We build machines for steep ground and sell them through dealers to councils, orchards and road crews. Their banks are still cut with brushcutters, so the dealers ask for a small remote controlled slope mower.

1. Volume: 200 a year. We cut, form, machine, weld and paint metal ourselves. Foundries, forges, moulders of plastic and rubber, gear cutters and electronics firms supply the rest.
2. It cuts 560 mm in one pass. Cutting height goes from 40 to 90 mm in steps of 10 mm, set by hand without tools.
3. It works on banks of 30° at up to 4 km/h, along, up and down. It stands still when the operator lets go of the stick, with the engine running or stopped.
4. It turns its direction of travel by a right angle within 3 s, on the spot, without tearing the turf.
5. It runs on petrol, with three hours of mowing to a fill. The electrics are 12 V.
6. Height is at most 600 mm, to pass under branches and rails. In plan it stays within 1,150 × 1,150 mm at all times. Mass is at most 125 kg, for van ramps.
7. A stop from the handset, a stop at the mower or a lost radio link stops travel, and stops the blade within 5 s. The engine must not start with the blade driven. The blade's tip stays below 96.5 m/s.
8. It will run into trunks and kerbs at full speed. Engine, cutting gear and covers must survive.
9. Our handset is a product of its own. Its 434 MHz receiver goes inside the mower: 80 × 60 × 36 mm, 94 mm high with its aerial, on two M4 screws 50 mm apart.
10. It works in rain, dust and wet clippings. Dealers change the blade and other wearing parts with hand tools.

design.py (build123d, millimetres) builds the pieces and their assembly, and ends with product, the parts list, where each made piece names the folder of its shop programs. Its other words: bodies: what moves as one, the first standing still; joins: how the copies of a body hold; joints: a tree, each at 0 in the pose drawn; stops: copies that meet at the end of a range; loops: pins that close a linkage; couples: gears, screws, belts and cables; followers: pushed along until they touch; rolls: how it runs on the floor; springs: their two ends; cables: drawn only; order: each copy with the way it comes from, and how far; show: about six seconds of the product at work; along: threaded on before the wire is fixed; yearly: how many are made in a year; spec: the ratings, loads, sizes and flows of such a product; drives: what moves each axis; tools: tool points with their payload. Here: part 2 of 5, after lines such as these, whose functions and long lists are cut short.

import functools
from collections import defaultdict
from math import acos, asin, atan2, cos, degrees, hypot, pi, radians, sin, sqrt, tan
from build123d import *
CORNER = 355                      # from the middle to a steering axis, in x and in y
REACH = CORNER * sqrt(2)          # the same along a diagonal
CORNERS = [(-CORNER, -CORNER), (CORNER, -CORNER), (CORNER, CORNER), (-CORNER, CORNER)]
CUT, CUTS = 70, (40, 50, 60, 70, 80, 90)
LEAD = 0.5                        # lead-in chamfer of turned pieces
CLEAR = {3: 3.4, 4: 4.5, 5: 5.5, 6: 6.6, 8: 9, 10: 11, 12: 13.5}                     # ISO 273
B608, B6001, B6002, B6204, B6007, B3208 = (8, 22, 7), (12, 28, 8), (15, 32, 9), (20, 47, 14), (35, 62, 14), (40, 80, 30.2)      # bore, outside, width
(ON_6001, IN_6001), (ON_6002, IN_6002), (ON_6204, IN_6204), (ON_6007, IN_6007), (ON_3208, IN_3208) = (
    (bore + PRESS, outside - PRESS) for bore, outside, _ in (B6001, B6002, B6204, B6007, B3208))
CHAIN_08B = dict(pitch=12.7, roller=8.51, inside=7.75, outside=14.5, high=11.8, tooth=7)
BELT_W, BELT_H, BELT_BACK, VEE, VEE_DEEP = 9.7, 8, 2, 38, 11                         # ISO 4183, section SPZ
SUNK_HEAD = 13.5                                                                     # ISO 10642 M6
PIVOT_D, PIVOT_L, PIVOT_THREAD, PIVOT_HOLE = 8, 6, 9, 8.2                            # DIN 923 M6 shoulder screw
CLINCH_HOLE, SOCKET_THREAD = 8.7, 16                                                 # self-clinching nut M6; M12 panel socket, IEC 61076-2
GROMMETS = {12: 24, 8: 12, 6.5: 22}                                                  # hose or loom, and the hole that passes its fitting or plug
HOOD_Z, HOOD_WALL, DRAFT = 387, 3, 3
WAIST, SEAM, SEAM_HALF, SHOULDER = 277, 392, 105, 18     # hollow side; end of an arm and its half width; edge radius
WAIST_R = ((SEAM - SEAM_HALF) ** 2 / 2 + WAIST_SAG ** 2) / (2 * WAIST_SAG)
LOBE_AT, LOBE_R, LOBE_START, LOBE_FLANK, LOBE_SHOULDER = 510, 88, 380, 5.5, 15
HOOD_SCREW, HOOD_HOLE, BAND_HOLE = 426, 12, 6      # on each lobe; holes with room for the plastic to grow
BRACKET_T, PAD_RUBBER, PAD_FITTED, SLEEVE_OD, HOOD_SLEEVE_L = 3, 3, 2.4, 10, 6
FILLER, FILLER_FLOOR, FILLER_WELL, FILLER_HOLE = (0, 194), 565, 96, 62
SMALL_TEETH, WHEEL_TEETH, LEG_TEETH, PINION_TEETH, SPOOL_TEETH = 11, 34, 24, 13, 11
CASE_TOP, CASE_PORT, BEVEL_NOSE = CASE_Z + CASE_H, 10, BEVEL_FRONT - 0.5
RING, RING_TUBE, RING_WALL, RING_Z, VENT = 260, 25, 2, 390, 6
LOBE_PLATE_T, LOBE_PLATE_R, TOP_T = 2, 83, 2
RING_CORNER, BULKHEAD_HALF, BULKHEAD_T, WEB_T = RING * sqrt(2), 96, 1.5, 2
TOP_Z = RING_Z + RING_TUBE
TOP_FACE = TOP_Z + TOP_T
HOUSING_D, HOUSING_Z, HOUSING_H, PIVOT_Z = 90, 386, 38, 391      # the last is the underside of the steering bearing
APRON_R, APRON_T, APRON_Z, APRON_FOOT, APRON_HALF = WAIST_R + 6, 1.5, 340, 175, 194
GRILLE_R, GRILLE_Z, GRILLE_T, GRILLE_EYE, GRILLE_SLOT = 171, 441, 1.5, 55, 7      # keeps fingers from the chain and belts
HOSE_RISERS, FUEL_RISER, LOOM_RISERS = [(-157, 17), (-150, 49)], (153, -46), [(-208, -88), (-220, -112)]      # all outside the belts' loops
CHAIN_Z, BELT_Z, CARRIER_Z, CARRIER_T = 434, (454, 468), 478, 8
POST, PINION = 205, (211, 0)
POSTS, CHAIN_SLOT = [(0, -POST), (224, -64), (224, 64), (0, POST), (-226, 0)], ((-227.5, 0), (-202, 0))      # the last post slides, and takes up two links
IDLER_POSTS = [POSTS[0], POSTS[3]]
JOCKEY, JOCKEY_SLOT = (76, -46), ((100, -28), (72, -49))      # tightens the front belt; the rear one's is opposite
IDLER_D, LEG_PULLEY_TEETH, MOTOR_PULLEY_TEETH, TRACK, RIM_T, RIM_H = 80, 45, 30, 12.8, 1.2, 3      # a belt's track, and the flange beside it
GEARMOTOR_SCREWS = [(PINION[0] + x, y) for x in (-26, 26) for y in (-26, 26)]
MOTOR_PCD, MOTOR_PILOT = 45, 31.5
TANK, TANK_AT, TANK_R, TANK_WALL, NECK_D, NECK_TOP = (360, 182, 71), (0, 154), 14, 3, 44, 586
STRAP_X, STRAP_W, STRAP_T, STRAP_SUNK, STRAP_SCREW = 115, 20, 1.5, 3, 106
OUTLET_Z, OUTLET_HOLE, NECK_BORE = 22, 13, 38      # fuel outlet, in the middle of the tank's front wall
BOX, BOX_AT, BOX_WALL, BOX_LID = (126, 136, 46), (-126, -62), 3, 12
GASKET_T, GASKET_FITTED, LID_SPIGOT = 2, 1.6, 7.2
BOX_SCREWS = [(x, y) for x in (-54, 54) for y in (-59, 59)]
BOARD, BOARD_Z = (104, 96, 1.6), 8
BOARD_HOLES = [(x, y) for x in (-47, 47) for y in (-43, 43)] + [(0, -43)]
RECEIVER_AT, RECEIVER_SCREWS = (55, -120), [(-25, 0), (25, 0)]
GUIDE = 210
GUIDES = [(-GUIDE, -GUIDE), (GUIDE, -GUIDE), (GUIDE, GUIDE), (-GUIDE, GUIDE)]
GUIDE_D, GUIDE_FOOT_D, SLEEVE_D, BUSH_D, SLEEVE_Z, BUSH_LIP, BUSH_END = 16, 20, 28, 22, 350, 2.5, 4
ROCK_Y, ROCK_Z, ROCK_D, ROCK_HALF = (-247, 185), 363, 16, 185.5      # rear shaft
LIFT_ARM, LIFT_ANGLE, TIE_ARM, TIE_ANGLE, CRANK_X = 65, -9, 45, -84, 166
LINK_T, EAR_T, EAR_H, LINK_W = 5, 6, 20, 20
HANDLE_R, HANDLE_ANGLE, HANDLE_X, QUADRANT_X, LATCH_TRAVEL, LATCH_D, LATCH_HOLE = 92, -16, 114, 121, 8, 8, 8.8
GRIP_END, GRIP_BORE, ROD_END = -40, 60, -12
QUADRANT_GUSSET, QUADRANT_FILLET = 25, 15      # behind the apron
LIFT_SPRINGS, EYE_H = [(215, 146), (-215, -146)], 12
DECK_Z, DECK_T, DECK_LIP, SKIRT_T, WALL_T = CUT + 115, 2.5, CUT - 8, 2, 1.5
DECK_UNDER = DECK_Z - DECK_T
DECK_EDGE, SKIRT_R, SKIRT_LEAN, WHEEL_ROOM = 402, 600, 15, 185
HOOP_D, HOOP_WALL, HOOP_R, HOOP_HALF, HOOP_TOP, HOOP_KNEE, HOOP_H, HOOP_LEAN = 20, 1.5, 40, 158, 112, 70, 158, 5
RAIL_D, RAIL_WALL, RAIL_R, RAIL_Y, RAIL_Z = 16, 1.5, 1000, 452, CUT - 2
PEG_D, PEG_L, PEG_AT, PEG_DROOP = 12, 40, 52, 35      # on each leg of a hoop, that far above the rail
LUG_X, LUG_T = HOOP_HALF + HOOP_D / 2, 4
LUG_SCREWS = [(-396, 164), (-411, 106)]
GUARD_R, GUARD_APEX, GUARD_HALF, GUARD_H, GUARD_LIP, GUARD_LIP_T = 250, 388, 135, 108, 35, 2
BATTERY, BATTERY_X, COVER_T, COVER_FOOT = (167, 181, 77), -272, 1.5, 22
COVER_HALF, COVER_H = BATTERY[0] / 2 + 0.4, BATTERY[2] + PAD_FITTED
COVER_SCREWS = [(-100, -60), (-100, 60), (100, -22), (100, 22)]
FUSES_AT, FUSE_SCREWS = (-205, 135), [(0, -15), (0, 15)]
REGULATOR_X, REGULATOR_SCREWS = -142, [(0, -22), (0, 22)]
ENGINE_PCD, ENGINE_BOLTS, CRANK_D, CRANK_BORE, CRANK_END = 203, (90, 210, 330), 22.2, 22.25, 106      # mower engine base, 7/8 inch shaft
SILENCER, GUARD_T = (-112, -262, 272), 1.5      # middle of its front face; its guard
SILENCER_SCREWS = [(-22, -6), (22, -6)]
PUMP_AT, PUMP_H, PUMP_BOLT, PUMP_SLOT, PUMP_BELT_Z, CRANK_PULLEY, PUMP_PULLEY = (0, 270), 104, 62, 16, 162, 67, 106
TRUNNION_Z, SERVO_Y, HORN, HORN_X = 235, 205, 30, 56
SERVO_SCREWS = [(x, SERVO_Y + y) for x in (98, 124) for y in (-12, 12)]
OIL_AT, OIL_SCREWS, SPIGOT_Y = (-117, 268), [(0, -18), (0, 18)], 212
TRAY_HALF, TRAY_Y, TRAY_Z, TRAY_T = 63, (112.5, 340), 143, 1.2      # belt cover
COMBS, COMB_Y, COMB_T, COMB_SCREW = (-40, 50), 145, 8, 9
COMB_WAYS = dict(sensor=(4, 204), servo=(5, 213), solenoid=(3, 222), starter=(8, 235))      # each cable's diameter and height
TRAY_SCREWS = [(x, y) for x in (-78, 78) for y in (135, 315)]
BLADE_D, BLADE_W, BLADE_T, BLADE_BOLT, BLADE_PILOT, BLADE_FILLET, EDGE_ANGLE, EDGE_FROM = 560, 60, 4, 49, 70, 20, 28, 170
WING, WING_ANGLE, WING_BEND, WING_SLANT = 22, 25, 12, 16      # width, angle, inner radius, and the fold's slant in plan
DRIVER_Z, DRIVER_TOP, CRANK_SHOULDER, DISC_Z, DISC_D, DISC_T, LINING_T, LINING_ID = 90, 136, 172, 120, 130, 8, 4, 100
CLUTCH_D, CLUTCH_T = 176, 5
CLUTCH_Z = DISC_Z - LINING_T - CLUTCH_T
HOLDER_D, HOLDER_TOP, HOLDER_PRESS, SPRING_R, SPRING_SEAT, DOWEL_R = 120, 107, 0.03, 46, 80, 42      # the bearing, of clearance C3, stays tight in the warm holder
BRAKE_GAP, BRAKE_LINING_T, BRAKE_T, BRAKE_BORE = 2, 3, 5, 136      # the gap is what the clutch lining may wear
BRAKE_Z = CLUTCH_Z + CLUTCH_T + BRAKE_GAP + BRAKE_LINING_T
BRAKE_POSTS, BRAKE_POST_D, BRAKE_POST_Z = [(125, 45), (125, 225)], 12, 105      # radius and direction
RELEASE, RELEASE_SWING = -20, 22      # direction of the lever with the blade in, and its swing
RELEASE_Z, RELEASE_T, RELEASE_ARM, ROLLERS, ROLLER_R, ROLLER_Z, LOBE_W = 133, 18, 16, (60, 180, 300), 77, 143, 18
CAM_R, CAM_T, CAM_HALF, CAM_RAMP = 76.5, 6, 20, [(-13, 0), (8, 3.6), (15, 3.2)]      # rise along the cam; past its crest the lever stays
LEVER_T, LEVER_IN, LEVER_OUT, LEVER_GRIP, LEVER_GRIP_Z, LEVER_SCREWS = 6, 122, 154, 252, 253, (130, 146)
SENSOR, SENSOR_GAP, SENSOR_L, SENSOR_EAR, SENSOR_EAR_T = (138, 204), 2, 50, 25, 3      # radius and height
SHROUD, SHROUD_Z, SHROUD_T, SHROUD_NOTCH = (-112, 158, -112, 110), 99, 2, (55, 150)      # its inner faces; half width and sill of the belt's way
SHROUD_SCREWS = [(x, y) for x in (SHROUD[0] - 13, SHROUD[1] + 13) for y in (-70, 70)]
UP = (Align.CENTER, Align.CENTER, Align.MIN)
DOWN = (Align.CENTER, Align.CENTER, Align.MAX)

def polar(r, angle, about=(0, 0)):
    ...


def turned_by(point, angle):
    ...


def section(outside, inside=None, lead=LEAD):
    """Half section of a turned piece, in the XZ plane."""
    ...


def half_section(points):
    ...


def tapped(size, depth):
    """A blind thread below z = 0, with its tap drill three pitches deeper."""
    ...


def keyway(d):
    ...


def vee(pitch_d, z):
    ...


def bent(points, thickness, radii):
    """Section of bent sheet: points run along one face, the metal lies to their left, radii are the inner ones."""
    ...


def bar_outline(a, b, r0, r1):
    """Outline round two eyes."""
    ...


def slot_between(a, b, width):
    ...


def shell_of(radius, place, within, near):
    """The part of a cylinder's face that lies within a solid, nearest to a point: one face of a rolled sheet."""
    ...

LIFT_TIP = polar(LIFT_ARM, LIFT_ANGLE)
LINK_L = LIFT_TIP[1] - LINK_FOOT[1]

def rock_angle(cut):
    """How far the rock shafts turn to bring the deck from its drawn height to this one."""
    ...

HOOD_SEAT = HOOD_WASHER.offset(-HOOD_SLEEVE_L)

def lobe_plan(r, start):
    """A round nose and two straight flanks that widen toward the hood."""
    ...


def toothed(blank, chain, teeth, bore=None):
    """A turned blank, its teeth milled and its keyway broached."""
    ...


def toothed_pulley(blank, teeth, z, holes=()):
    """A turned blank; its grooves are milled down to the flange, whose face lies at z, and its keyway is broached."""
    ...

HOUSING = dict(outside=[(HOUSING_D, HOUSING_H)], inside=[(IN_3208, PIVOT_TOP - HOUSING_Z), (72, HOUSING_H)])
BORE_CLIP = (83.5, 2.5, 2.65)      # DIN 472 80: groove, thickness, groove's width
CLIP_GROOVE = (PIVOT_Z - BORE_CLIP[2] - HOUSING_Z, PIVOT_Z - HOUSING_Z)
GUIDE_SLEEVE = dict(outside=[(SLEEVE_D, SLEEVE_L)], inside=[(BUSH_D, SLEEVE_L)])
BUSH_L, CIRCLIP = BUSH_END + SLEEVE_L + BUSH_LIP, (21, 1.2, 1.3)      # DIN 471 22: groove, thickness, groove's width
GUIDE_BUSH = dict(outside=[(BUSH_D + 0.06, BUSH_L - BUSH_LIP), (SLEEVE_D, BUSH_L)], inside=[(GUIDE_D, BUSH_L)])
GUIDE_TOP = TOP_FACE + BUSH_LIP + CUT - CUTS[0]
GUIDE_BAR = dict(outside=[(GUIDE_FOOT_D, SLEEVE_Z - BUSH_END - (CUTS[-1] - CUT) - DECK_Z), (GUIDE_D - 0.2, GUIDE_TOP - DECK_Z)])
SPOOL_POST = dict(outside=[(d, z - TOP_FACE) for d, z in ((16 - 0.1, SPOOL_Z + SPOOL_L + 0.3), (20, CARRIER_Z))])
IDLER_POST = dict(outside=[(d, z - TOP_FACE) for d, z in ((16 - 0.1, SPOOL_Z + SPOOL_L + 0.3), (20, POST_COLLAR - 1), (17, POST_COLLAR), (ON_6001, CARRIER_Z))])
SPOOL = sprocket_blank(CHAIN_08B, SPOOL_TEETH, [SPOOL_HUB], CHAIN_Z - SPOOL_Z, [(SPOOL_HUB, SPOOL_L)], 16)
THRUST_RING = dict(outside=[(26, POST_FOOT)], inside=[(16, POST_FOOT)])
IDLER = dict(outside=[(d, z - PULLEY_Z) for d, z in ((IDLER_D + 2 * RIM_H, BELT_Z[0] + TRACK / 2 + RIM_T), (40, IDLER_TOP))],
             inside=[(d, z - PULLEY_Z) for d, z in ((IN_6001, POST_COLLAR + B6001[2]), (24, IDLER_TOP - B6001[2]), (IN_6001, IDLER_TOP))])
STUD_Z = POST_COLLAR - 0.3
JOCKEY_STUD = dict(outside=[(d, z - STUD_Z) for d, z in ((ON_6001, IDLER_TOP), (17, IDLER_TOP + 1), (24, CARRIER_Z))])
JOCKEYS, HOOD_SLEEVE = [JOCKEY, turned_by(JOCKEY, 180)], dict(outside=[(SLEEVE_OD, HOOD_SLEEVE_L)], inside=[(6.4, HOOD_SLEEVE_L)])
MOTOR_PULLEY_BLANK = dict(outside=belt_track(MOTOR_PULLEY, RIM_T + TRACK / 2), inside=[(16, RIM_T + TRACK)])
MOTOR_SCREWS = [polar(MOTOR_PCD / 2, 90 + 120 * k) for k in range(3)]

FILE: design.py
def make_top_plate():
    """One X-shaped plate that sets the four steering axes."""
    with BuildPart() as plate:
        with BuildSketch():
            Rectangle(2 * CORNER, 2 * CORNER)
            with PolarLocations(WAIST + WAIST_R, 4):
                Circle(APRON_R, mode=Mode.SUBTRACT)
            Rectangle(2 * LOBE_START - 10, 2 * LOBE_START - 10, rotation=45, mode=Mode.INTERSECT)
            with PolarLocations(0, 4, 45):
                add(bar_outline((LOBE_START - 45, 0), (REACH, 0), 72, HOUSING_D / 2 + 13))
            Circle(GRILLE_R - 2, mode=Mode.SUBTRACT)
            with Locations(*CORNERS):
                Circle(HOUSING_D / 2 + 0.1, mode=Mode.SUBTRACT)
            with Locations(*GUIDES):
                Circle(SLEEVE_D / 2 + 0.1, mode=Mode.SUBTRACT)
            with Locations(*LOOM_RISERS):
                Circle(GROMMETS[6.5] / 2, mode=Mode.SUBTRACT)
            with Locations(*POSTS[:4]):
                Circle(CLEAR[8] / 2, mode=Mode.SUBTRACT)
            add(slot_between(*CHAIN_SLOT, CLEAR[8]), mode=Mode.SUBTRACT)
        extrude(amount=TOP_T)
    return plate.part


def make_grille_wall():
    """One half of the ring on which the grille stands."""
    arcs = [Edge.make_three_point_arc(*(polar(r, a) for a in (0.1, 90, 179.9))) for r in (GRILLE_R, GRILLE_R + GRILLE_T)]
    with BuildPart() as wall:
        extrude(Face(Wire([*arcs, *(Edge.make_line(arcs[0] @ t, arcs[1] @ t) for t in (0, 1))])), GRILLE_Z - TOP_FACE, dir=(0, 0, 1))
    return wall.part


def make_grille():
    """Over the engine's air inlet; a wheel belt is changed through its eye."""
    with BuildPart() as grille:
        with BuildSketch():
            Circle(GRILLE_R + GRILLE_T)
            Circle(GRILLE_EYE, mode=Mode.SUBTRACT)
            with PolarLocations(102, 36):
                SlotOverall(80, GRILLE_SLOT, mode=Mode.SUBTRACT)
            with Locations(*HOSE_RISERS):
                Circle(GROMMETS[12] / 2, mode=Mode.SUBTRACT)
            with Locations(FUEL_RISER):
                Circle(GROMMETS[8] / 2, mode=Mode.SUBTRACT)
        extrude(amount=GRILLE_T)
    return grille.part


def make_lobe_plate():
    """Floor of a lobe; its edge backs the rubbing strip."""
    with BuildPart() as plate:
        with BuildSketch():
            add(lobe_plan(LOBE_PLATE_R, LOBE_START - 5))
            Polygon((276, -48), (LOBE_START - 5, -80), (LOBE_START - 5, 80), (276, 48), align=None)
            with Locations((REACH, 0)):
                Circle(HOUSING_D / 2 + 0.1, mode=Mode.SUBTRACT)
            with Locations((GUIDE * sqrt(2), 0)):
                Circle(SLEEVE_D / 2 + 0.1, mode=Mode.SUBTRACT)
        extrude(amount=LOBE_PLATE_T)
    return plate.part


def make_bulkhead():
    """Shuts a lobe off from below, so that no finger gets to the chain."""
    with BuildPart() as plate:
        Box(2 * BULKHEAD_HALF, RING_TUBE, BULKHEAD_T, align=(Align.CENTER, Align.MIN, Align.MIN))
    return plate.part


def make_arm_web():
    """Carries a wheel's load from its steering housing to the corner of the ring."""
    with BuildPart() as web:
        Box(REACH - HOUSING_D / 2 - 0.1 - RING_CORNER - BULKHEAD_T, RING_TUBE, WEB_T, align=(Align.MIN, Align.MIN, Align.CENTER))
    return web.part


def make_steering_housing():
    """Its shoulder lays the frame's weight on a double-row angular bearing, whose load lines meet the axis 46 mm apart."""
    with BuildPart() as housing:
        revolve(section(**HOUSING), Axis.Z)
        with Locations((0, 0, CLIP_GROOVE[0])):
            Cylinder(BORE_CLIP[0] / 2, BORE_CLIP[2], align=UP, mode=Mode.SUBTRACT)
    return housing.part


def apron(notches):
    """Curved web of the frame, which hangs below the hood between two lobes."""
    with BuildPart(mode=Mode.PRIVATE) as outline:
        with BuildSketch(Plane.XZ.offset(200)):
            side = [(APRON_FOOT, APRON_Z), (APRON_HALF, HOOD_Z - 2), (APRON_HALF, TOP_Z)]
            Polygon(*side, *[(-x, z) for x, z in side[::-1]], align=None)
            for x0, x1 in notches:
                with Locations(((x0 + x1) / 2, HOOD_Z + 3)):
                    Rectangle(x1 - x0, 60, align=(Align.CENTER, Align.MAX), mode=Mode.SUBTRACT)
        extrude(amount=200, dir=(0, -1, 0))
    with BuildPart() as web:
        thicken(shell_of(APRON_R, Pos(0, -WAIST - WAIST_R, 0), outline.part, (0, -WAIST, HOOD_Z)), APRON_T)
    return web.part


def make_apron():
    return apron([])


def make_front_apron():
    return apron([(-HANDLE_X - EAR_T - 3, -HANDLE_X + 3), (HANDLE_X - 3, QUADRANT_X + LINK_T + 3)])


def make_hood_bracket():
    seat, foot = HOOD_SEAT, HOOD_SCREW - 24
    tip, slope = seat.origin + seat.x_dir * 10, seat.x_dir.Z / seat.x_dir.X
    with BuildPart() as bracket:
        line = [(tip.X, tip.Z), (foot, tip.Z + slope * (foot - tip.X)), (foot, TOP_FACE)]
        extrude(Plane.XZ * bent(line, BRACKET_T, [BRACKET_T]), 15, both=True)
        with Locations(seat):
            Cylinder(CLINCH_HOLE / 2, 10, mode=Mode.SUBTRACT)
    return bracket.part


def make_hood_sleeve():
    """Takes the screw's load, so that the hood only rests on its pad."""
    with BuildPart() as sleeve:
        revolve(section(**HOOD_SLEEVE), Axis.Z)
    return sleeve.part


def make_hood_pad():
    with BuildPart() as pad:
        with BuildSketch():
            Circle(10)
            Circle(SLEEVE_OD / 2 + 0.1, mode=Mode.SUBTRACT)
        extrude(amount=PAD_RUBBER)
    return pad.part


def make_guide_sleeve():
    with BuildPart() as sleeve:
        revolve(section(**GUIDE_SLEEVE), Axis.Z)
    return sleeve.part


def make_guide_bush():
    with BuildPart() as bush:
        revolve(section(**GUIDE_BUSH), Axis.Z)
        groove, low = CIRCLIP[0] / 2, BUSH_END - CIRCLIP[2]
        revolve(half_section([(groove, low), (BUSH_D, low), (BUSH_D, BUSH_END), (groove, BUSH_END)]), Axis.Z, mode=Mode.SUBTRACT)
    return bush.part


def make_guide_bar():
    """Its shoulder stops the deck at 90 mm, the washer on its top at 40."""
    with BuildPart() as bar:
        revolve(section(**GUIDE_BAR), Axis.Z)
        with Locations((0, 0, GUIDE_TOP - DECK_Z), Rot(180, 0, 0)):
            add(tapped(8, 20), mode=Mode.SUBTRACT)
    return bar.part


def post(sizes, top):
    with BuildPart() as pillar:
        revolve(section(**sizes), Axis.Z)
        with Locations((0, 0, CARRIER_Z - TOP_FACE)):
            add(tapped(top, 15), mode=Mode.SUBTRACT)
        with Locations(Rot(180, 0, 0)):
            add(tapped(8, 20), mode=Mode.SUBTRACT)
    return pillar.part


def make_spool_post():
    return post(SPOOL_POST, 8)


def make_idler_post():
    return post(IDLER_POST, 6)


def make_jockey_stud():
    with BuildPart() as stud:
        revolve(section(**JOCKEY_STUD), Axis.Z)
        with Locations((0, 0, CARRIER_Z - STUD_Z)):
            add(tapped(8, 12), mode=Mode.SUBTRACT)
        with Locations(Rot(180, 0, 0)):
            add(tapped(5, 10.5), mode=Mode.SUBTRACT)
    return stud.part


def make_chain_spool():
    """An idler sprocket: it bears on the chain's rollers, and leaves plates and pins free."""
    return toothed(section(**SPOOL), CHAIN_08B, SPOOL_TEETH)


def make_thrust_ring():
    with BuildPart() as ring:
        revolve(section(**THRUST_RING), Axis.Z)
    return ring.part


def make_belt_idler():
    with BuildPart() as idler:
        revolve(section(**IDLER), Axis.Z)
        revolve(half_section([(IDLER_D / 2, RIM_T), (IDLER_D, RIM_T), (IDLER_D, RIM_T + TRACK), (IDLER_D / 2, RIM_T + TRACK)]), Axis.Z, mode=Mode.SUBTRACT)
    return idler.part


def make_motor_pulley():
    """Two are stacked on the motor's key, one for each belt."""
    return toothed_pulley(MOTOR_PULLEY_BLANK, MOTOR_PULLEY_TEETH, RIM_T)


STRAP_SCREWS = [(x, TANK_AT[1] + y) for x in (-STRAP_X, STRAP_X) for y in (-STRAP_SCREW, STRAP_SCREW)]
BOX_FEET = [(BOX_AT[0] + x, BOX_AT[1] + y) for x in (-22, 22) for y in (-56, 56)]
CARRIER_FEET = [*BOX_FEET, *[(RECEIVER_AT[0] + x, RECEIVER_AT[1] + y) for x, y in RECEIVER_SCREWS]]


def make_carrier():
    """Bridges the engine on the five posts, and carries both motors, the tank and the electrics."""
    with BuildPart() as carrier:
        with BuildSketch() as plan:
            rear = [(135, 150), (135, 274), (90, 274), (60, 245)]
            Polygon((-242, -25), (-195, -70), (-195, -140), (-110, -140), (-30, -232), (30, -232), (130, -150), (255, -90), (255, 90), *rear, *[(-x, y) for x, y in rear[::-1]], (-242, 60), align=None)
            fillet(plan.vertices(), 12)
            for x, y, w, h in ((0, 136, 170, 110), (-126, -62, 90, 80), (-26, -125, 50, 100), (-154, 33, 38, 60), (143, -25, 36, 60)):      # windows; the last two for the oil and fuel hoses
                with Locations((x, y)):
                    RectangleRounded(w, h, 15, mode=Mode.SUBTRACT)
            Circle(MOTOR_PILOT / 2 + 0.1, mode=Mode.SUBTRACT)
            with Locations(*GEARMOTOR_SCREWS):
                Circle(CLEAR[6] / 2, mode=Mode.SUBTRACT)
            with Locations(*POSTS[1:3]):
                Circle(CLEAR[8] / 2, mode=Mode.SUBTRACT)
            add(slot_between(*CHAIN_SLOT, CLEAR[8]), mode=Mode.SUBTRACT)
            with PolarLocations(0, 2):
                add(slot_between(*JOCKEY_SLOT, CLEAR[8]), mode=Mode.SUBTRACT)
            with Locations(PINION):
                Circle(15, mode=Mode.SUBTRACT)
            with Locations(*STRAP_SCREWS):
                Circle(5 / 2, mode=Mode.SUBTRACT)
            with Locations(*CARRIER_FEET):
                Circle(CLEAR[4] / 2, mode=Mode.SUBTRACT)
        extrude(amount=CARRIER_T)
        with Locations(*[Pos(x, y, CARRIER_T) for x, y in IDLER_POSTS], *[Pos(x, y) * Rot(180, 0, 0) for x, y in MOTOR_SCREWS]):      # for ISO 10642 M6
            CounterSinkHole(CLEAR[6] / 2, SUNK_HEAD / 2, counter_sink_angle=90)
    return carrier.part


@functools.cache
def tank_body(inset):
    with BuildPart(mode=Mode.PRIVATE) as body:
        with Locations((0, 0, inset)):
            Box(*(size - 2 * inset for size in TANK), align=UP)
        fillet(body.edges().filter_by(Axis.Z), 40 - inset)
        fillet(body.edges().group_by(Axis.Z)[0] + body.edges().group_by(Axis.Z)[-1], TANK_R - inset)
        for x in (-STRAP_X, STRAP_X):      # the straps' channels
            half = STRAP_W / 2 + 0.2 + inset * tan(radians(15))
            with BuildSketch(Plane.XZ):
                with Locations((x, TANK[2] - STRAP_SUNK - inset)):
                    Polygon((-half, 0), (half, 0), polar(20, 30, (half, 0)), polar(20, 150, (-half, 0)), align=None)
            extrude(amount=TANK[1], both=True, mode=Mode.SUBTRACT)
    return body.part


def make_fuel_tank():
    """Just under four litres. The engine's fuel pump draws it through a weighted pick-up, which follows the petrol on a slope."""
    with BuildPart() as tank:
        add(tank_body(0))
        add(tank_body(TANK_WALL), mode=Mode.SUBTRACT)
        with Locations((0, FILLER[1] - TANK_AT[1], TANK[2])):
            Cylinder(NECK_BORE / 2, 10, mode=Mode.SUBTRACT)
        with Locations(Pos(0, -TANK[1] / 2, OUTLET_Z) * Rot(90, 0, 0)):
            Cylinder(OUTLET_HOLE / 2, 12, mode=Mode.SUBTRACT)
    return tank.part


def make_tank_pad():
    with BuildPart() as pad:
        with BuildSketch():
            RectangleRounded(30, 150, 5)
        extrude(amount=PAD_RUBBER)
    return pad.part


def make_tank_strap():
    half, high, foot = TANK[1] / 2, PAD_FITTED + TANK[2] - STRAP_SUNK, STRAP_SCREW + 8
    with BuildPart() as strap:
        line = [(-foot, 0), (-half, 0), (-half, high), (half, high), (half, 0), (foot, 0)]
        extrude(Plane.YZ * bent(line, STRAP_T, [2] * 4), STRAP_W / 2, both=True)
        with Locations((0, -STRAP_SCREW), (0, STRAP_SCREW)):
            Hole(CLEAR[5] / 2)
    return strap.part


def make_box_gasket():
    with BuildPart() as gasket:
        with BuildSketch():
            RectangleRounded(*BOX[:2], 8)
            RectangleRounded(BOX[0] - 4 * BOX_WALL, BOX[1] - 4 * BOX_WALL, 5, mode=Mode.SUBTRACT)
            with Locations(*BOX_SCREWS):
                Circle(7)
                Circle(LID_SPIGOT / 2 + 0.1, mode=Mode.SUBTRACT)
        extrude(amount=GASKET_T)
    return gasket.part


def make_control_board():
    with BuildPart() as board:
        with BuildSketch():
            Rectangle(*BOARD[:2])
            with Locations(*BOARD_HOLES):
                Circle(3.2 / 2, mode=Mode.SUBTRACT)
        extrude(amount=BOARD[2])
    return board.part


# ================================================================ height linkage: plates lie in XY, x along the machine's y, y up
ROCK_SHAFT = dict(outside=[(ROCK_D, 2 * ROCK_HALF)])
HANDLE_TIP = polar(HANDLE_R, 180 - HANDLE_ANGLE)
TIE_TIP = polar(TIE_ARM, TIE_ANGLE)
LATCH_HOLES = [polar(HANDLE_R, 180 - HANDLE_ANGLE + rock_angle(cut)) for cut in CUTS]
ROD_D, ROD_X = 14, -HANDLE_X + 14
HANDLE_ROD = dict(outside=[(d, x - ROD_X) for d, x in ((ROD_D, GRIP_END - LATCH_TRAVEL), (12 - 0.1, ROD_END))])
HANDLE_SPACER = dict(outside=[(ROD_D, HANDLE_X + ROD_X)], inside=[(8.5, HANDLE_X + ROD_X)])      # fills the room that lets the handle in
LATCH_GRIP = dict(outside=[(22, HANDLE_X - GRIP_END), (LATCH_D - 0.1, QUADRANT_X + LINK_T + 1 - GRIP_END)])


def make_rock_shaft():
    with BuildPart() as shaft:
        revolve(section(**ROCK_SHAFT), Axis.Z)
        with Locations((0, 0, 2 * ROCK_HALF), Rot(180, 0, 0)):
            add(tapped(6, 14), mode=Mode.SUBTRACT)
    return shaft.part


def make_bell_crank():
    with BuildPart() as crank:
        with BuildSketch():
            add(bar_outline((0, 0), LIFT_TIP, 15, 10))
            add(bar_outline((0, 0), TIE_TIP, 15, 10))
            Circle(ROCK_D / 2 + 0.1, mode=Mode.SUBTRACT)
            with Locations(LIFT_TIP, TIE_TIP):
                Circle(6 / 2, mode=Mode.SUBTRACT)
        extrude(amount=EAR_T)
    return crank.part


def handle_arm(hole):
    with BuildPart() as arm:
        with BuildSketch():
            add(bar_outline((0, 0), HANDLE_TIP, 11, 8))
            Circle(14)
            Circle(ROCK_D / 2 + 0.1, mode=Mode.SUBTRACT)
            with Locations(HANDLE_TIP):
                Circle(13)
                Circle(hole / 2, mode=Mode.SUBTRACT)
        extrude(amount=EAR_T)
    return arm.part


def make_rod_arm():
    return handle_arm(8.5)


def make_latch_arm():
    return handle_arm(LATCH_D + 0.2)


def make_quadrant():
    """One hole for each cutting height. Its gusset fills the corner between ring tube and top plate, and is welded to both."""
    top, low = (180 - HANDLE_ANGLE + rock_angle(cut) for cut in (CUTS[0], CUTS[-1]))
    ring, plate, outer = RING_Z - ROCK_Z, TOP_Z - ROCK_Z, -RING - ROCK_Y[0]
    inner, toe = outer + RING_TUBE, outer - QUADRANT_GUSSET
    gusset = [(outer, ring), (outer, plate), (toe, plate), (toe, ring - 5)]
    with BuildPart() as quadrant:
        with BuildSketch() as plan:
            SlotArc(Edge.make_three_point_arc(*(polar(HANDLE_R, a) for a in (top, 180, low))), 22)
            Polygon((-HANDLE_R, 2), (-20, 2), (-10, 11), (inner - 4, 11), (inner - 4, ring), *gusset, (-HANDLE_R + 4, ring - 5), align=None)
            fillet(plan.vertices().sort_by_distance(gusset[-1])[0], QUADRANT_FILLET)
            with Locations(*LATCH_HOLES):
                Circle(LATCH_HOLE / 2, mode=Mode.SUBTRACT)
        extrude(amount=LINK_T)
    return quadrant.part


def hanger(top, y0, y1):
    """A pivot plate: its eye at the origin, its welded edge from y0 to y1 at that height."""
    with BuildPart() as plate:
        with BuildSketch():
            Circle(12)
            Polygon((-11, 0), (0, -6), (11, 0), (y1, top), (y0, top), align=None)
            make_hull()
            Circle(PIVOT_HOLE / 2, mode=Mode.SUBTRACT)
        extrude(amount=LINK_T)
    return plate.part


def make_front_hanger():
    return hanger(RING_Z - LOBE_PLATE_T - ROCK_Z, -20, 20)


def make_rear_hanger():
    return hanger(RING_Z - LOBE_PLATE_T - ROCK_Z, 20, 75)


def link(length):
    with BuildPart() as bar:
        with BuildSketch():
            add(slot_between((0, 0), (length, 0), LINK_W))
            with Locations((0, 0), (length, 0)):
                Circle(PIVOT_HOLE / 2, mode=Mode.SUBTRACT)
        extrude(amount=LINK_T)
    return bar.part


def make_lift_link():
    return link(LINK_L)


def make_tie_rod():
    """Cranked, to pass under the front lift arm's pin."""
    length = ROCK_Y[1] - ROCK_Y[0]
    with BuildPart() as bar:
        with BuildSketch():
            knees = [(0, 0), (40, -16), (110, -16), (190, 0), (length, 0)]
            for a, b in zip(knees, knees[1:]):
                add(slot_between(a, b, LINK_W))
            with Locations(knees[0], knees[-1]):
                Circle(PIVOT_HOLE / 2, mode=Mode.SUBTRACT)
        extrude(amount=LINK_T)
    return bar.part


def make_servo_link():
    return link(PUMP_AT[1] - SERVO_Y)


def make_spring_eye():
    """Tapped for the shoulder screw of a gas spring's end; its foot is the origin."""
    with BuildPart() as eye:
        with BuildSketch() as outline:
            Rectangle(20, EYE_H + 10, align=(Align.CENTER, Align.MIN))
            fillet(outline.vertices().group_by(Axis.Y)[-1], 9)
            with Locations((0, EYE_H)):
                Circle(6 / 2, mode=Mode.SUBTRACT)
        extrude(amount=EAR_T)
    return eye.part


def make_handle_rod():
    with BuildPart() as rod:
        revolve(section(**HANDLE_ROD), Axis.Z)
        with Locations(Rot(180, 0, 0)):
            add(tapped(8, 20), mode=Mode.SUBTRACT)
    return rod.part


def make_handle_spacer():
    with BuildPart() as spacer:
        revolve(section(**HANDLE_SPACER), Axis.Z)
    return spacer.part


def make_latch_grip():
    """Slid to the left against its spring, it draws its pin out of the quadrant."""
    with BuildPart() as grip:
        revolve(section(**LATCH_GRIP), Axis.Z)
        Cylinder(12 / 2, GRIP_BORE, align=UP, mode=Mode.SUBTRACT)
    return grip.part


# ================================================================ deck
SKIRT_AXIS = Pos(0, -DECK_EDGE, DECK_UNDER) * Rot(-SKIRT_LEAN, 0, 0) * Pos(0, SKIRT_R, 0) * Rot(0, 0, 90)
ENGINE_HOLES = [polar(ENGINE_PCD / 2, a) for a in ENGINE_BOLTS]
PUMP_HOLES = [(PUMP_AT[0], PUMP_AT[1] + y) for y in (-PUMP_BOLT, PUMP_BOLT)]
COVER_HOLES = [(BATTERY_X + x, y) for x, y in COVER_SCREWS]
COMB_HOLES = [(x, COMB_Y + y) for x in COMBS for y in (-COMB_SCREW, COMB_SCREW)]
POST_HOLES = [polar(*at) for at in BRAKE_POSTS]
OIL_HOLES = [(OIL_AT[0] + x, OIL_AT[1] + y) for x, y in OIL_SCREWS]
REGULATOR_HOLES = [(REGULATOR_X + x, y) for x, y in REGULATOR_SCREWS]


def lever_slot():
    """The arc in which the clutch lever swings; its ends are the lever's stops."""
    first, last = ([turned_by((sqrt(r * r - LEVER_T ** 2 / 4), side * LEVER_T / 2), angle) for r in (LEVER_IN - 1, LEVER_OUT + 1.5)] for side, angle in ((-1, RELEASE), (1, RELEASE + RELEASE_SWING)))
    arcs = [Edge.make_three_point_arc(a, polar(hypot(*a), RELEASE + RELEASE_SWING / 2), b) for a, b in zip(first, last)]
    return Face(Wire([*arcs, Edge.make_line(*first), Edge.make_line(*last)]))


def skirt_solid(inset, turn=0):
    return Rot(0, 0, turn) * SKIRT_AXIS * Solid.make_cylinder(SKIRT_R - inset, 1200, Plane.XY.offset(-600))


def skirt_y(x, z):
    """Where the front skirt's outer face lies."""
    lean = radians(SKIRT_LEAN)
    return -DECK_EDGE + (SKIRT_R - sqrt(SKIRT_R ** 2 - x * x)) / cos(lean) - (DECK_UNDER - z) * tan(lean)


def make_deck_top():
    with BuildPart() as top:
        with BuildSketch():
            Rectangle(2 * DECK_EDGE + 20, 2 * DECK_EDGE + 20)
            for k in range(4):
                r = SKIRT_R * cos(radians(SKIRT_LEAN))
                with Locations(polar(r - DECK_EDGE, 90 * k)):
                    Circle(r, mode=Mode.INTERSECT)
            with Locations(*CORNERS):
                Circle(WHEEL_ROOM, mode=Mode.SUBTRACT)
            Circle(45, mode=Mode.SUBTRACT)
            with Locations(PUMP_AT):
                Circle(20, mode=Mode.SUBTRACT)
            with Locations(*ENGINE_HOLES, *GUIDES):
                Circle(CLEAR[8] / 2, mode=Mode.SUBTRACT)
            with Locations(*POST_HOLES, *OIL_HOLES):
                Circle(CLEAR[6] / 2, mode=Mode.SUBTRACT)
            for holes, size in ((PUMP_HOLES, 8), (SERVO_SCREWS, 4)):      # the pump slides to tighten its belt, the servo to set neutral
                with Locations(*holes):
                    SlotCenterToCenter(PUMP_SLOT, CLEAR[size], rotation=90, mode=Mode.SUBTRACT)
            with Locations(*COMB_HOLES, *REGULATOR_HOLES, *[(FUSES_AT[0] + x, FUSES_AT[1] + y) for x, y in FUSE_SCREWS]):
                Circle(CLEAR[4] / 2, mode=Mode.SUBTRACT)
            with Locations(*TRAY_SCREWS, *SHROUD_SCREWS, *COVER_HOLES):
                Circle(CLINCH_HOLE / 2, mode=Mode.SUBTRACT)
            add(lever_slot(), mode=Mode.SUBTRACT)
        extrude(amount=DECK_T)
    return top.part


def make_deck_skirt():
    """Rolled, and set leaning."""
    with BuildPart(mode=Mode.PRIVATE) as outline:
        with Locations((0, -DECK_EDGE, DECK_LIP)):
            Box(2 * CORNER - WHEEL_ROOM, 120, DECK_UNDER - DECK_LIP, align=UP)
        with Locations(*CORNERS[:2]):
            Cylinder(WHEEL_ROOM, 600, mode=Mode.SUBTRACT)
    with BuildPart() as skirt:
        thicken(shell_of(SKIRT_R, SKIRT_AXIS, outline.part, (0, -DECK_EDGE, DECK_Z)), -SKIRT_T)
    return skirt.part


def make_wheel_wall():
    """Rolled round the room in which a wheel swings."""
    with BuildPart(mode=Mode.PRIVATE) as outline:
        with Locations((-CORNER, -CORNER, DECK_LIP)):
            Box(3 * WHEEL_ROOM, 3 * WHEEL_ROOM, DECK_UNDER - DECK_LIP, align=UP)
        for turn in (0, -90):
            add(skirt_solid(SKIRT_T + 0.01, turn), mode=Mode.INTERSECT)
    with BuildPart() as wall:
        thicken(shell_of(WHEEL_ROOM, Pos(-CORNER, -CORNER) * Rot(0, 0, 225), outline.part, (-GUIDE, -GUIDE, DECK_Z)), WALL_T)
    return wall.part


EAR_X = LUG_X - EAR_T
RAIL_END_Y = -RAIL_Y + RAIL_R - sqrt(RAIL_R ** 2 - (LUG_X + LUG_T / 2) ** 2)


def make_bumper_ear():
    """Welded to the skirt's edge."""
    with BuildPart() as ear:
        with BuildSketch():
            low, high = (skirt_y(EAR_X, z) for z in (92, 178))
            Polygon((low, 92), (high, 178), (high - 23, 178 - 4), (low - 23, 92 + 4), align=None)
            with Locations(*LUG_SCREWS):
                Circle(6 / 2, mode=Mode.SUBTRACT)
        extrude(amount=EAR_T, dir=(0, 0, 1))
    return ear.part


def make_bumper_lug():
    with BuildPart() as lug:
        with BuildSketch():
            add(bar_outline(*LUG_SCREWS, 9, 9))
            add(bar_outline(LUG_SCREWS[1], (RAIL_END_Y, RAIL_Z), 9, 13))
            add(bar_outline((RAIL_END_Y + 3, RAIL_Z + 45), (RAIL_END_Y, RAIL_Z), 9, 13))
            add(bar_outline((RAIL_END_Y + 3, RAIL_Z + 45), LUG_SCREWS[1], 9, 9))
            Polygon((RAIL_END_Y, RAIL_Z), LUG_SCREWS[1], (RAIL_END_Y + 3, RAIL_Z + 45), align=None)
            with Locations(*LUG_SCREWS):
                Circle(CLEAR[6] / 2, mode=Mode.SUBTRACT)
            with Locations((RAIL_END_Y, RAIL_Z)):
                Circle(RAIL_D / 2 + 0.5, mode=Mode.SUBTRACT)
        extrude(amount=LUG_T)
    return lug.part


HOOP_LINE = [(-HOOP_HALF, RAIL_D / 2 + 0.05), (-HOOP_HALF, HOOP_KNEE), (-HOOP_TOP, HOOP_H), (HOOP_TOP, HOOP_H), (HOOP_HALF, HOOP_KNEE), (HOOP_HALF, RAIL_D / 2 + 0.05)]
RAIL_ANGLE = degrees(asin((LUG_X + LUG_T + 1) / RAIL_R))


def make_bumper_hoop():
    with BuildPart() as hoop:
        with BuildLine() as line:
            FilletPolyline(*HOOP_LINE, radius=HOOP_R)
        with BuildSketch(Plane(line.line @ 0, z_dir=line.line % 0)):
            Circle(HOOP_D / 2)
            Circle(HOOP_D / 2 - HOOP_WALL, mode=Mode.SUBTRACT)
        sweep()
    return hoop.part


def make_bumper_peg():
    """Along z; its slanted end lies against a leg of the hoop."""
    with BuildPart() as peg:
        with Locations((0, 0, PEG_L)):
            Cylinder(PEG_D / 2, PEG_L + PEG_D, align=DOWN)
        split(bisect_by=Plane.XY.rotated((0, -PEG_DROOP, 0)))
    return peg.part


def make_bumper_rail():
    with BuildPart() as rail:
        with BuildLine() as line:
            CenterArc((0, RAIL_R), RAIL_R, -90 - RAIL_ANGLE, 2 * RAIL_ANGLE)
        with BuildSketch(Plane(line.line @ 0, z_dir=line.line % 0)):
            Circle(RAIL_D / 2)
            Circle(RAIL_D / 2 - RAIL_WALL, mode=Mode.SUBTRACT)
        sweep()
    return rail.part


def guard_plan(width):
    half = degrees(asin(GUARD_HALF / GUARD_R))
    arcs = [Edge.make_three_point_arc(*(polar(r, 90 + a, (0, GUARD_APEX - GUARD_R)) for a in (-half, 0, half))) for r in (GUARD_R, GUARD_R - width)]
    return Face(Wire([*arcs, *(Edge.make_line(arcs[0] @ t, arcs[1] @ t) for t in (0, 1))]))


def make_pump_guard():
    with BuildPart() as guard:
        extrude(guard_plan(WALL_T), GUARD_H - GUARD_LIP_T, dir=(0, 0, 1))
    return guard.part


def make_guard_lip():
    with BuildPart() as lip:
        extrude(guard_plan(GUARD_LIP), GUARD_LIP_T, dir=(0, 0, 1))
    return lip.part


def make_deck_ear():
    """Pivot of a lift link; its eye is the origin."""
    with BuildPart() as ear:
        with BuildSketch():
            Circle(11)
            Polygon((-16, -EAR_H), (16, -EAR_H), (10.6, 2.9), (-10.6, 2.9), align=None)
            Circle(6 / 2, mode=Mode.SUBTRACT)
        extrude(amount=EAR_T)
    return ear.part

def make_battery_cover():
    """Clamps the battery, which lies on its side; the top narrows toward the engine."""
    wide, narrow, foot, cheek = BATTERY[1] / 2 + 0.4, 36, COVER_HALF + COVER_T + COVER_FOOT, 26
    with BuildPart() as cover:
        line = [(-foot, 0), (-COVER_HALF, 0), (-COVER_HALF, COVER_H), (COVER_HALF, COVER_H), (COVER_HALF, 0), (foot, 0)]
        extrude(Plane.XZ * bent(line, COVER_T, [COVER_T] * 4), wide, both=True)
        with BuildSketch():
            with BuildLine():
                TangentArc((25, narrow), (-COVER_HALF + 12, wide - 4), tangent=(-1, 0))
                Polyline((-COVER_HALF + 12, wide - 4), (-foot, wide - 4), (-foot, -wide + 4), (-COVER_HALF + 12, -wide + 4))
                TangentArc((25, -narrow), (-COVER_HALF + 12, -wide + 4), tangent=(-1, 0))
                Polyline((25, -narrow), (foot, -narrow), (foot, narrow), (25, narrow))
            make_face()
        extrude(amount=100, both=True, mode=Mode.INTERSECT)
        line = [(-COVER_HALF + cheek, -wide), (-COVER_HALF, -wide), (-COVER_HALF, wide), (-COVER_HALF + cheek, wide)]
        extrude(Pos(0, 0, 8) * bent(line, COVER_T, [COVER_T] * 2), COVER_H - 14, dir=(0, 0, 1))
        with Locations(*COVER_SCREWS):
            Cylinder(CLEAR[6] / 2, 10, mode=Mode.SUBTRACT)
    return cover.part


def make_battery_pad():
    with BuildPart() as pad:
        with BuildSketch():
            RectangleRounded(140, 56, 5)
        extrude(amount=PAD_RUBBER)
    return pad.part


def make_silencer_guard():
    """Slotted face in XY, with a roof and a side folded back over the silencer."""
    t, half, high, deep = GUARD_T, 42, 38, 45
    with BuildPart() as guard:
        with BuildSketch() as face:
            Rectangle(2 * half - 8, 2 * high - 4)
            fillet(face.vertices().sort_by_distance((half, -high))[0], 32)
            with Locations((0, 18)), GridLocations(0, 9, 1, 3):
                SlotOverall(60, 5, mode=Mode.SUBTRACT)
            with Locations((-8, -20)), GridLocations(10, 0, 4, 1):
                SlotOverall(16, 5, rotation=90, mode=Mode.SUBTRACT)
            with Locations((0, -3)):      # the exhaust's mouth
                Circle(6.5, mode=Mode.SUBTRACT)
            with Locations(*SILENCER_SCREWS):
                Circle(CLEAR[5] / 2, mode=Mode.SUBTRACT)
        extrude(amount=t)
        extrude(Plane.YZ * bent([(high - 2, 0), (high + 2, 0), (high + 2, -deep)], t, [t]), half - 4, both=True)
        extrude(Plane.XZ * bent([(-half, -deep), (-half, 0), (-half + 4, 0)], t, [t]), high - 2, both=True)
    return guard.part


def make_belt_tray():
    """One end meets the clutch's shroud, and a flap shuts the other."""
    foot, deep = TRAY_SCREWS[-1][0] + 9, TRAY_Z - DECK_UNDER
    with BuildPart() as tray:
        line = [(foot, 0), (TRAY_HALF, 0), (TRAY_HALF, deep), (-TRAY_HALF, deep), (-TRAY_HALF, 0), (-foot, 0)]
        extrude(Plane.XZ.offset(-TRAY_Y[0]) * bent(line, TRAY_T, [2] * 4), TRAY_Y[1] - TRAY_Y[0], dir=(0, 1, 0))
        line = [(TRAY_Y[1] + 2, -0.5), (TRAY_Y[1] + 2, deep), (TRAY_Y[1] - 10, deep)]
        extrude(Plane.YZ * bent(line, TRAY_T, [2]), TRAY_HALF - 2.5, both=True)
        with Locations(*TRAY_SCREWS):
            Hole(CLEAR[6] / 2)
    return tray.part


def make_clutch_shroud():
    """Keeps the clippings from clutch, brake and belt; only the blade's holder comes through its floor."""
    x0, x1, y0, y1 = SHROUD
    t, deep = SHROUD_T, SHROUD_Z - DECK_UNDER
    with BuildPart() as shroud:
        line = [(x1 + 22, 0), (x1, 0), (x1, deep), (x0, deep), (x0, 0), (x0 - 22, 0)]
        extrude(Plane.XZ.offset(-y0 - t) * bent(line, t, [t] * 4), y1 - y0 - 2 * t, dir=(0, 1, 0))
        line = [(y1, -0.5), (y1, deep), (y0, deep), (y0, -0.5)]
        extrude(Plane.YZ.offset(x0 + t + 0.5) * bent(line, t, [t] * 2), x1 - x0 - 2 * t - 1, dir=(1, 0, 0))
        with Locations((0, y1, SHROUD_NOTCH[1] - DECK_UNDER)):
            Box(2 * SHROUD_NOTCH[0], 3 * t, -deep, align=UP, mode=Mode.SUBTRACT)
        Hole(HOLDER_D / 2 + 2)
        with Locations(*SHROUD_SCREWS):
            Hole(CLEAR[6] / 2)
    return shroud.part


def make_sensor_ear():
    """Its eye is the origin."""
    with BuildPart() as ear:
        with BuildSketch() as outline:
            with Locations((0, 10)):
                Rectangle(20, SENSOR[1] + 10 - DECK_Z, align=(Align.CENTER, Align.MAX))
            fillet(outline.vertices().group_by(Axis.Y)[-1], 9)
            Circle(8.5 / 2, mode=Mode.SUBTRACT)
        extrude(amount=SENSOR_EAR_T)
    return ear.part


def make_cable_comb():
    """Stands across the deck's cables, which snap into it from the side."""
    with BuildPart() as comb:
        with BuildSketch() as outline:
            Rectangle(2 * COMB_SCREW + 12, 62, align=(Align.CENTER, Align.MIN))
            fillet(outline.vertices().group_by(Axis.Y)[-1], 5)
            for d, z in COMB_WAYS.values():
                with Locations((0, z - DECK_Z)):
                    Circle(d / 2 + 0.2, mode=Mode.SUBTRACT)
                    Rectangle(20, 0.75 * d, align=(Align.MIN, Align.CENTER), mode=Mode.SUBTRACT)
        extrude(amount=COMB_T)
        with Locations(*[Pos(u, 0, COMB_T / 2) * Rot(90, 0, 0) for u in (-COMB_SCREW, COMB_SCREW)]):
            add(tapped(4, 11), mode=Mode.SUBTRACT)
    return comb.part


# ================================================================ blade, clutch and pump drive
DRIVER = dict(outside=[(d, z - DRIVER_Z) for d, z in ((ON_6007, DRIVER_Z + B6007[2]), (42, DISC_Z), (DISC_D, DISC_Z + DISC_T), (42, DRIVER_TOP))], inside=[(CRANK_BORE, DRIVER_TOP - DRIVER_Z)])
CRANK_PULLEY_BLANK = dict(outside=[(ON_6007, B6007[2]), (42, B6007[2] + 3), (CRANK_PULLEY + 2 * BELT_BACK, CRANK_SHOULDER - DRIVER_TOP)], inside=[(CRANK_BORE, CRANK_SHOULDER - DRIVER_TOP)])
HOLDER_Z, BLADE_TOP = CUT + 0.5, CUT + BLADE_T
HOLDER = dict(outside=[(BLADE_PILOT - 0.2, BLADE_TOP - HOLDER_Z), (HOLDER_D, HOLDER_TOP - HOLDER_Z)],
              inside=[(d, z - HOLDER_Z) for d, z in ((B6007[1] + 2, DRIVER_Z), (B6007[1] - HOLDER_PRESS, DRIVER_Z + B6007[2]), (56, HOLDER_TOP))])
CLUTCH_SPRINGS = [polar(SPRING_R, 45 + 90 * k) for k in range(4)]
DOWELS, DOWEL_D, DOWEL_L, DOWEL_DEEP, SPRING_POCKET = [(0, -DOWEL_R), (0, DOWEL_R)], 10, 32, 20, 21
BLADE_BOLTS = [(-BLADE_BOLT, 0), (BLADE_BOLT, 0)]
PUMP_PULLEY_Z = PUMP_BELT_Z - 7
PUMP_PULLEY_BLANK = dict(outside=[(PUMP_PULLEY + 2 * BELT_BACK, 14), (30, 22)], inside=[(16, 22)])
BRAKE_POST = dict(outside=[(BRAKE_POST_D, DECK_UNDER - BRAKE_POST_Z)])
BLADE_TIP = sqrt((BLADE_D / 2) ** 2 - (BLADE_W / 2) ** 2)
PLAIN_WASHER = (8.4, 16, 1.6)      # ISO 7089 M8
LOBE_FACE, RELEASE_LIP = ROLLER_R - B608[2] / 2 - PLAIN_WASHER[2], (56, DRIVER_TOP - RELEASE_Z)


def make_crank_pulley():
    """Keyed to the crankshaft, against its shoulder: the pump's pulley and the seat of the release bearing."""
    with BuildPart() as pulley:
        revolve(section(**CRANK_PULLEY_BLANK), Axis.Z)
        revolve(vee(CRANK_PULLEY, PUMP_BELT_Z - DRIVER_TOP), Axis.Z, mode=Mode.SUBTRACT)
        extrude(keyway(CRANK_D), 80, both=True, mode=Mode.SUBTRACT)
    return pulley.part


def make_clutch_driver():
    """Keyed to the crankshaft, under the pulley: friction face and the seat of the blade's bearing."""
    with BuildPart() as driver:
        revolve(section(**DRIVER), Axis.Z)
        extrude(keyway(CRANK_D), 80, both=True, mode=Mode.SUBTRACT)
    return driver.part


def make_blade_holder():
    """Its spigot centres the blade."""
    with BuildPart() as holder:
        revolve(section(**HOLDER), Axis.Z)
        with Locations(*[(x, y, HOLDER_TOP - HOLDER_Z) for x, y in CLUTCH_SPRINGS]):
            Cylinder(SPRING_POCKET / 2, HOLDER_TOP - SPRING_SEAT, align=DOWN, mode=Mode.SUBTRACT)
        with Locations(*[(x, y, HOLDER_TOP - HOLDER_Z) for x, y in DOWELS]):
            Cylinder(DOWEL_D / 2, DOWEL_DEEP, align=DOWN, mode=Mode.SUBTRACT)
            Cylinder((DOWEL_D - 0.2) / 2, 200, mode=Mode.SUBTRACT)
        with Locations(*BLADE_BOLTS):
            Hole(12 / 2)
    return holder.part


def make_clutch_plate():
    """Slides on the holder's two pins; its rim is the brake disc. Its springs give 1,290 N and 22 N m, 1.8 times the engine's peak."""
    with BuildPart() as plate:
        with BuildSketch():
            Circle(CLUTCH_D / 2)
            Circle(24, mode=Mode.SUBTRACT)
            with Locations(*DOWELS):
                Circle((DOWEL_D + 0.3) / 2, mode=Mode.SUBTRACT)
        extrude(amount=CLUTCH_T)
    return plate.part


def make_blade():
    """Turns clockwise, seen from above: a ground edge in front of each end and a lifting wing behind it. It is balanced on its pilot hole as the edges are ground."""
    half = BLADE_W / 2
    root, across = (EDGE_FROM, half), Plane((0, 0), x_dir=polar(1, 90 - WING_SLANT), z_dir=polar(1, -WING_SLANT))
    knee = across.x_dir.dot(Vector(root))      # each fold runs out at the back and at the tip, so it needs no relief
    with BuildSketch() as plan:
        Rectangle(2 * BLADE_TIP, BLADE_W)
        Circle(HOLDER_D / 2)
        with PolarLocations(0, 2):
            Polygon(root, (BLADE_TIP, half), polar(BLADE_W, 90 - WING_SLANT, root), align=None)
        fillet(plan.vertices().sort_by(lambda v: abs(v.X))[:6], BLADE_FILLET)
        Circle(BLADE_PILOT / 2, mode=Mode.SUBTRACT)
        with Locations(*BLADE_BOLTS):
            Circle(CLEAR[12] / 2, mode=Mode.SUBTRACT)
    with BuildLine(across.offset(-BLADE_D / 2)) as folded:
        x, z = polar(WING, WING_ANGLE, (knee, 0))
        FilletPolyline((-x, z), (-knee, 0), (knee, 0), (x, z), radius=WING_BEND + BLADE_T)
    underside = Shell.extrude(folded.wire(), across.z_dir * BLADE_D) & extrude(plan.sketch, BLADE_W, both=True)
    with BuildPart() as blade:
        thicken(underside, BLADE_T)
        edge = Plane.YZ.offset(EDGE_FROM) * Face(Wire.make_polygon([(-half, 0), polar(12, EDGE_ANGLE, (-half, 0)), (-half, 8)]))
        for turn in (0, 180):
            extrude(Rot(0, 0, turn) * edge, 150, dir=polar(1, turn), mode=Mode.SUBTRACT)
    return blade.part


def release_plan():
    """Three lobes for the rollers, and an arm along x for the lever."""
    with BuildSketch(mode=Mode.PRIVATE) as plan:
        Polygon(*[turned_by((LOBE_FACE, side * LOBE_W / 2), angle) for angle in ROLLERS for side in (-1, 1)], align=None)
        with Locations((0, -LEVER_T / 2)):
            Rectangle(LEVER_OUT, RELEASE_ARM, align=(Align.MIN, Align.MAX))
        fillet([v for v in plan.vertices() if hypot(v.X, v.Y) < LOBE_FACE], 12)
    return plan.face()


def make_release_hub():
    """Hangs on a bearing of its own on the crank pulley, so that the springs' force closes inside the clutch and spares the engine's thrust face."""
    with BuildPart() as hub:
        extrude(release_plan(), RELEASE_T, dir=(0, 0, 1))
        lip, seat = RELEASE_LIP[0] / 2, IN_6007 / 2
        revolve(half_section([(0, 0), (lip, 0), (lip, RELEASE_LIP[1]), (seat, RELEASE_LIP[1]), (seat, RELEASE_T - LEAD), (seat + LEAD, RELEASE_T), (0, RELEASE_T)]), Axis.Z, mode=Mode.SUBTRACT)
        with Locations(*[Rot(0, 0, angle) * Pos(LOBE_FACE, 0, ROLLER_Z - RELEASE_Z) * Rot(0, 90, 0) for angle in ROLLERS]):
            add(tapped(8, 18), mode=Mode.SUBTRACT)
        with Locations(*[Pos(x, -LEVER_T / 2, ROLLER_Z - RELEASE_Z) * Rot(-90, 0, 0) for x in LEVER_SCREWS]):
            Hole(6 / 2, RELEASE_ARM)
    return hub.part


def make_brake_ring():
    """Slides on two posts. Pressed down by its cams, its lining pushes the clutch plate off the driver and stops the blade."""
    with BuildPart() as ring:
        with BuildSketch():
            for at in POST_HOLES:
                add(bar_outline((0, 0), at, 40, 13))
            Circle(CLUTCH_D / 2 + 2)
            Circle(BRAKE_BORE / 2, mode=Mode.SUBTRACT)
            with Locations(*POST_HOLES):
                Circle((BRAKE_POST_D + 0.3) / 2, mode=Mode.SUBTRACT)
        extrude(amount=BRAKE_T)
    return ring.part


def make_brake_cam():
    low = ROLLER_Z - B608[1] / 2 - BRAKE_Z - BRAKE_T
    ramp = [(-CAM_HALF, 0), *CAM_RAMP, (CAM_HALF, CAM_RAMP[-1][1])]
    with BuildPart() as cam:
        with BuildSketch():
            Polygon((-CAM_HALF, 0), (CAM_HALF, 0), *[(x, low + rise) for x, rise in ramp[::-1]], align=None)
        extrude(amount=CAM_T)
    return cam.part


def make_brake_post():
    with BuildPart() as pillar:
        revolve(section(**BRAKE_POST), Axis.Z)
        with Locations((0, 0, DECK_UNDER - BRAKE_POST_Z), Rot(180, 0, 0)):
            add(tapped(6, 16), mode=Mode.SUBTRACT)
    return pillar.part


def make_clutch_lever():
    """Swings level, well under the apron; x from the crankshaft, y from the ground. About 65 N at the grip takes the blade out."""
    foot, low, top, end = ROLLER_Z - 9, LEVER_GRIP_Z - 9, LEVER_GRIP_Z + 9, LEVER_GRIP + 80
    with BuildPart() as lever:
        with BuildSketch() as outline:
            Polygon((LEVER_IN, foot), (LEVER_OUT, foot), (LEVER_OUT, low - 14), (LEVER_GRIP - 10, low), (end, low), (end, top), (LEVER_IN, top), align=None)
            fillet([v for v in outline.vertices() if v.Y > DECK_Z and v.X <= LEVER_OUT], 12)
            with Locations((end, LEVER_GRIP_Z)):
                Circle(9)
            with Locations(*[(x, ROLLER_Z) for x in LEVER_SCREWS]):
                Circle(CLEAR[6] / 2, mode=Mode.SUBTRACT)
        extrude(amount=LEVER_T)
    return lever.part


def make_pump_pulley():
    with BuildPart() as pulley:
        revolve(section(**PUMP_PULLEY_BLANK), Axis.Z)
        revolve(vee(PUMP_PULLEY, PUMP_BELT_Z - PUMP_PULLEY_Z), Axis.Z, mode=Mode.SUBTRACT)
        extrude(keyway(16), 40, both=True, mode=Mode.SUBTRACT)
    return pulley.part


def make_pump_arm():
    with BuildPart() as arm:
        with BuildSketch():
            add(bar_outline((0, 0), (0, HORN), 13, 9))
            Rectangle(9.7, 9.7, mode=Mode.SUBTRACT)      # the pump's 3/8 inch square trunnion
            with Locations((0, HORN)):
                Circle(6 / 2, mode=Mode.SUBTRACT)
        extrude(amount=EAR_T)
    return arm.part


COILS = {"Clutch spring": dict(wire=3, outer=20, active_coils=6, free_length=42.5, fitted_length=CLUTCH_Z - SPRING_SEAT, ends="closed"),
         "Brake spring": dict(wire=1.2, outer=16, active_coils=4, free_length=32, fitted_length=BRAKE_Z - BRAKE_POST_Z, ends="closed"),
         "Latch spring": dict(wire=1, outer=10, active_coils=10, free_length=42, fitted_length=GRIP_END + GRIP_BORE - ROD_END, ends="closed")}


def coil(wire, outer, fitted_length, **_):
    with BuildPart() as spring:
        with BuildSketch():
            Circle(outer / 2)
            Circle(outer / 2 - wire, mode=Mode.SUBTRACT)
        extrude(amount=fitted_length)
    return spring.part


def make_clutch_spring():
    return coil(**COILS["Clutch spring"])


def make_brake_spring():
    return coil(**COILS["Brake spring"])


def make_latch_spring():
    return coil(**COILS["Latch spring"])


# ================================================================ bought: standard parts
BUTTON = {3: (5.7, 1.65, 2), 4: (7.6, 2.2, 2.5), 5: (9.5, 2.75, 3), 6: (10.5, 3.3, 4), 8: (14, 4.4, 5)}      # ISO 7380: head, height, key
HEXAGON = {6: (10, 4), 8: (13, 5.3), 10: (16, 6.4), 12: (18, 7.5)}                                          # ISO 4017: flats, height
WIDE_WASHER = {5: (5.3, 15, 1.2), 6: (6.4, 18, 1.6), 8: (8.4, 24, 2)}                                        # ISO 7093
PENNY_WASHER = {5: (5.3, 20, 1.5), 6: (6.4, 30, 1.5)}


def shank(d, length):
    return [(0, -length), (d / 2 - 0.1 * d, -length), (d / 2, -length + 0.1 * d)]


def hexagon(flats, z=0):
    return Plane.XY.offset(z) * Face(Wire.make_polygon([polar(flats / sqrt(3), 60 * k) for k in range(6)]))


def make_button_screw(d, length):
    head, high, key = BUTTON[d]
    with BuildPart() as screw:
        revolve(half_section([*shank(d, length), (d / 2, 0), (head / 2, 0), (head / 2, 0.15 * high), (0.43 * head, 0.5 * high), (0.33 * head, 0.8 * high), (0.6 * key, high), (0, high)]), Axis.Z)
        extrude(hexagon(key, 0.4 * high), high, mode=Mode.SUBTRACT)
    return screw.part


def make_countersunk_screw(d, length):
    with BuildPart() as screw:
        revolve(half_section([*shank(d, length), (d / 2, -0.62 * d), (1.12 * d, 0), (0, 0)]), Axis.Z)
        extrude(hexagon(4, -2.5), 3, mode=Mode.SUBTRACT)
    return screw.part


def make_hexagon_bolt(d, length, head=None):
    flats, high = head or HEXAGON[d]
    with BuildPart() as bolt:
        extrude(hexagon(flats), high)
        revolve(half_section([*shank(d, length), (d / 2, 0), (0, 0)]), Axis.Z)
    return bolt.part


def make_shoulder_screw():
    with BuildPart() as screw:
        revolve(half_section([*shank(6, PIVOT_L + PIVOT_THREAD), (3, -PIVOT_L), (PIVOT_D / 2, -PIVOT_L), (PIVOT_D / 2, 0), (6.5, 0), (6.5, 2.6), (6, 3.1), (0, 3.1)]), Axis.Z)
        with Locations((0, 0, 1.6)):
            Box(14, 1.6, 2, align=UP, mode=Mode.SUBTRACT)
    return screw.part


def make_clinch_nut():
    with BuildPart() as nut:
        revolve(half_section([(3, -0.9), (CLINCH_HOLE / 2, -0.9), (CLINCH_HOLE / 2, 0), (5.5, 0), (5.5, 4), (3, 4)]), Axis.Z)
    return nut.part


def make_circlip():
    with BuildPart() as clip:
        with BuildSketch():
            Circle(CIRCLIP[0] / 2 + 2.8)
            Circle(CIRCLIP[0] / 2, mode=Mode.SUBTRACT)
            Rectangle(20, 2, align=(Align.MIN, Align.CENTER), mode=Mode.SUBTRACT)
        extrude(amount=CIRCLIP[1])
    return clip.part


def make_bore_clip():
    with BuildPart() as clip:
        with BuildSketch():
            Circle(BORE_CLIP[0] / 2)
            Circle(BORE_CLIP[0] / 2 - 7, mode=Mode.SUBTRACT)
            Rectangle(60, 18, align=(Align.MIN, Align.CENTER), mode=Mode.SUBTRACT)
        extrude(amount=BORE_CLIP[1])
    return clip.part


def make_grommet(hose, sheet):
    """Split, so that it goes round a finished hose or loom. Its groove takes the sheet, whose underside is z = 0."""
    bore, groove = hose / 2 + 0.2, GROMMETS[hose] / 2
    with BuildPart() as grommet:
        revolve(half_section([(bore, -2), (groove, -2), (groove + 0.8, 0), (groove, 0), (groove, sheet), (groove + 2, sheet), (groove + 2, sheet + 1.5), (bore, sheet + 1.5)]), Axis.Z)
    return grommet.part


def make_case_plug():
    with BuildPart() as plug:
        revolve(half_section([(0, -10), (4.5, -10), (CASE_PORT / 2 + 0.5, -8), (CASE_PORT / 2 + 0.5, 0), (7, 0), (7, 2), (0, 2)]), Axis.Z)
    return plug.part


def make_nut(d, flats, high):
    with BuildPart() as nut:
        extrude(hexagon(flats), high)
        Hole(d / 2)
    return nut.part


def make_ring(bore, outside, high):
    """A washer, a ring of a bearing, a friction lining."""
    with BuildPart() as ring:
        revolve(section([(outside, high)], [(bore, high)], lead=0.3 if high > 6 else 0.1), Axis.Z)
    return ring.part


def make_inner_ring(bore, outside, width):
    return make_ring(bore, bore + 0.32 * (outside - bore), width)
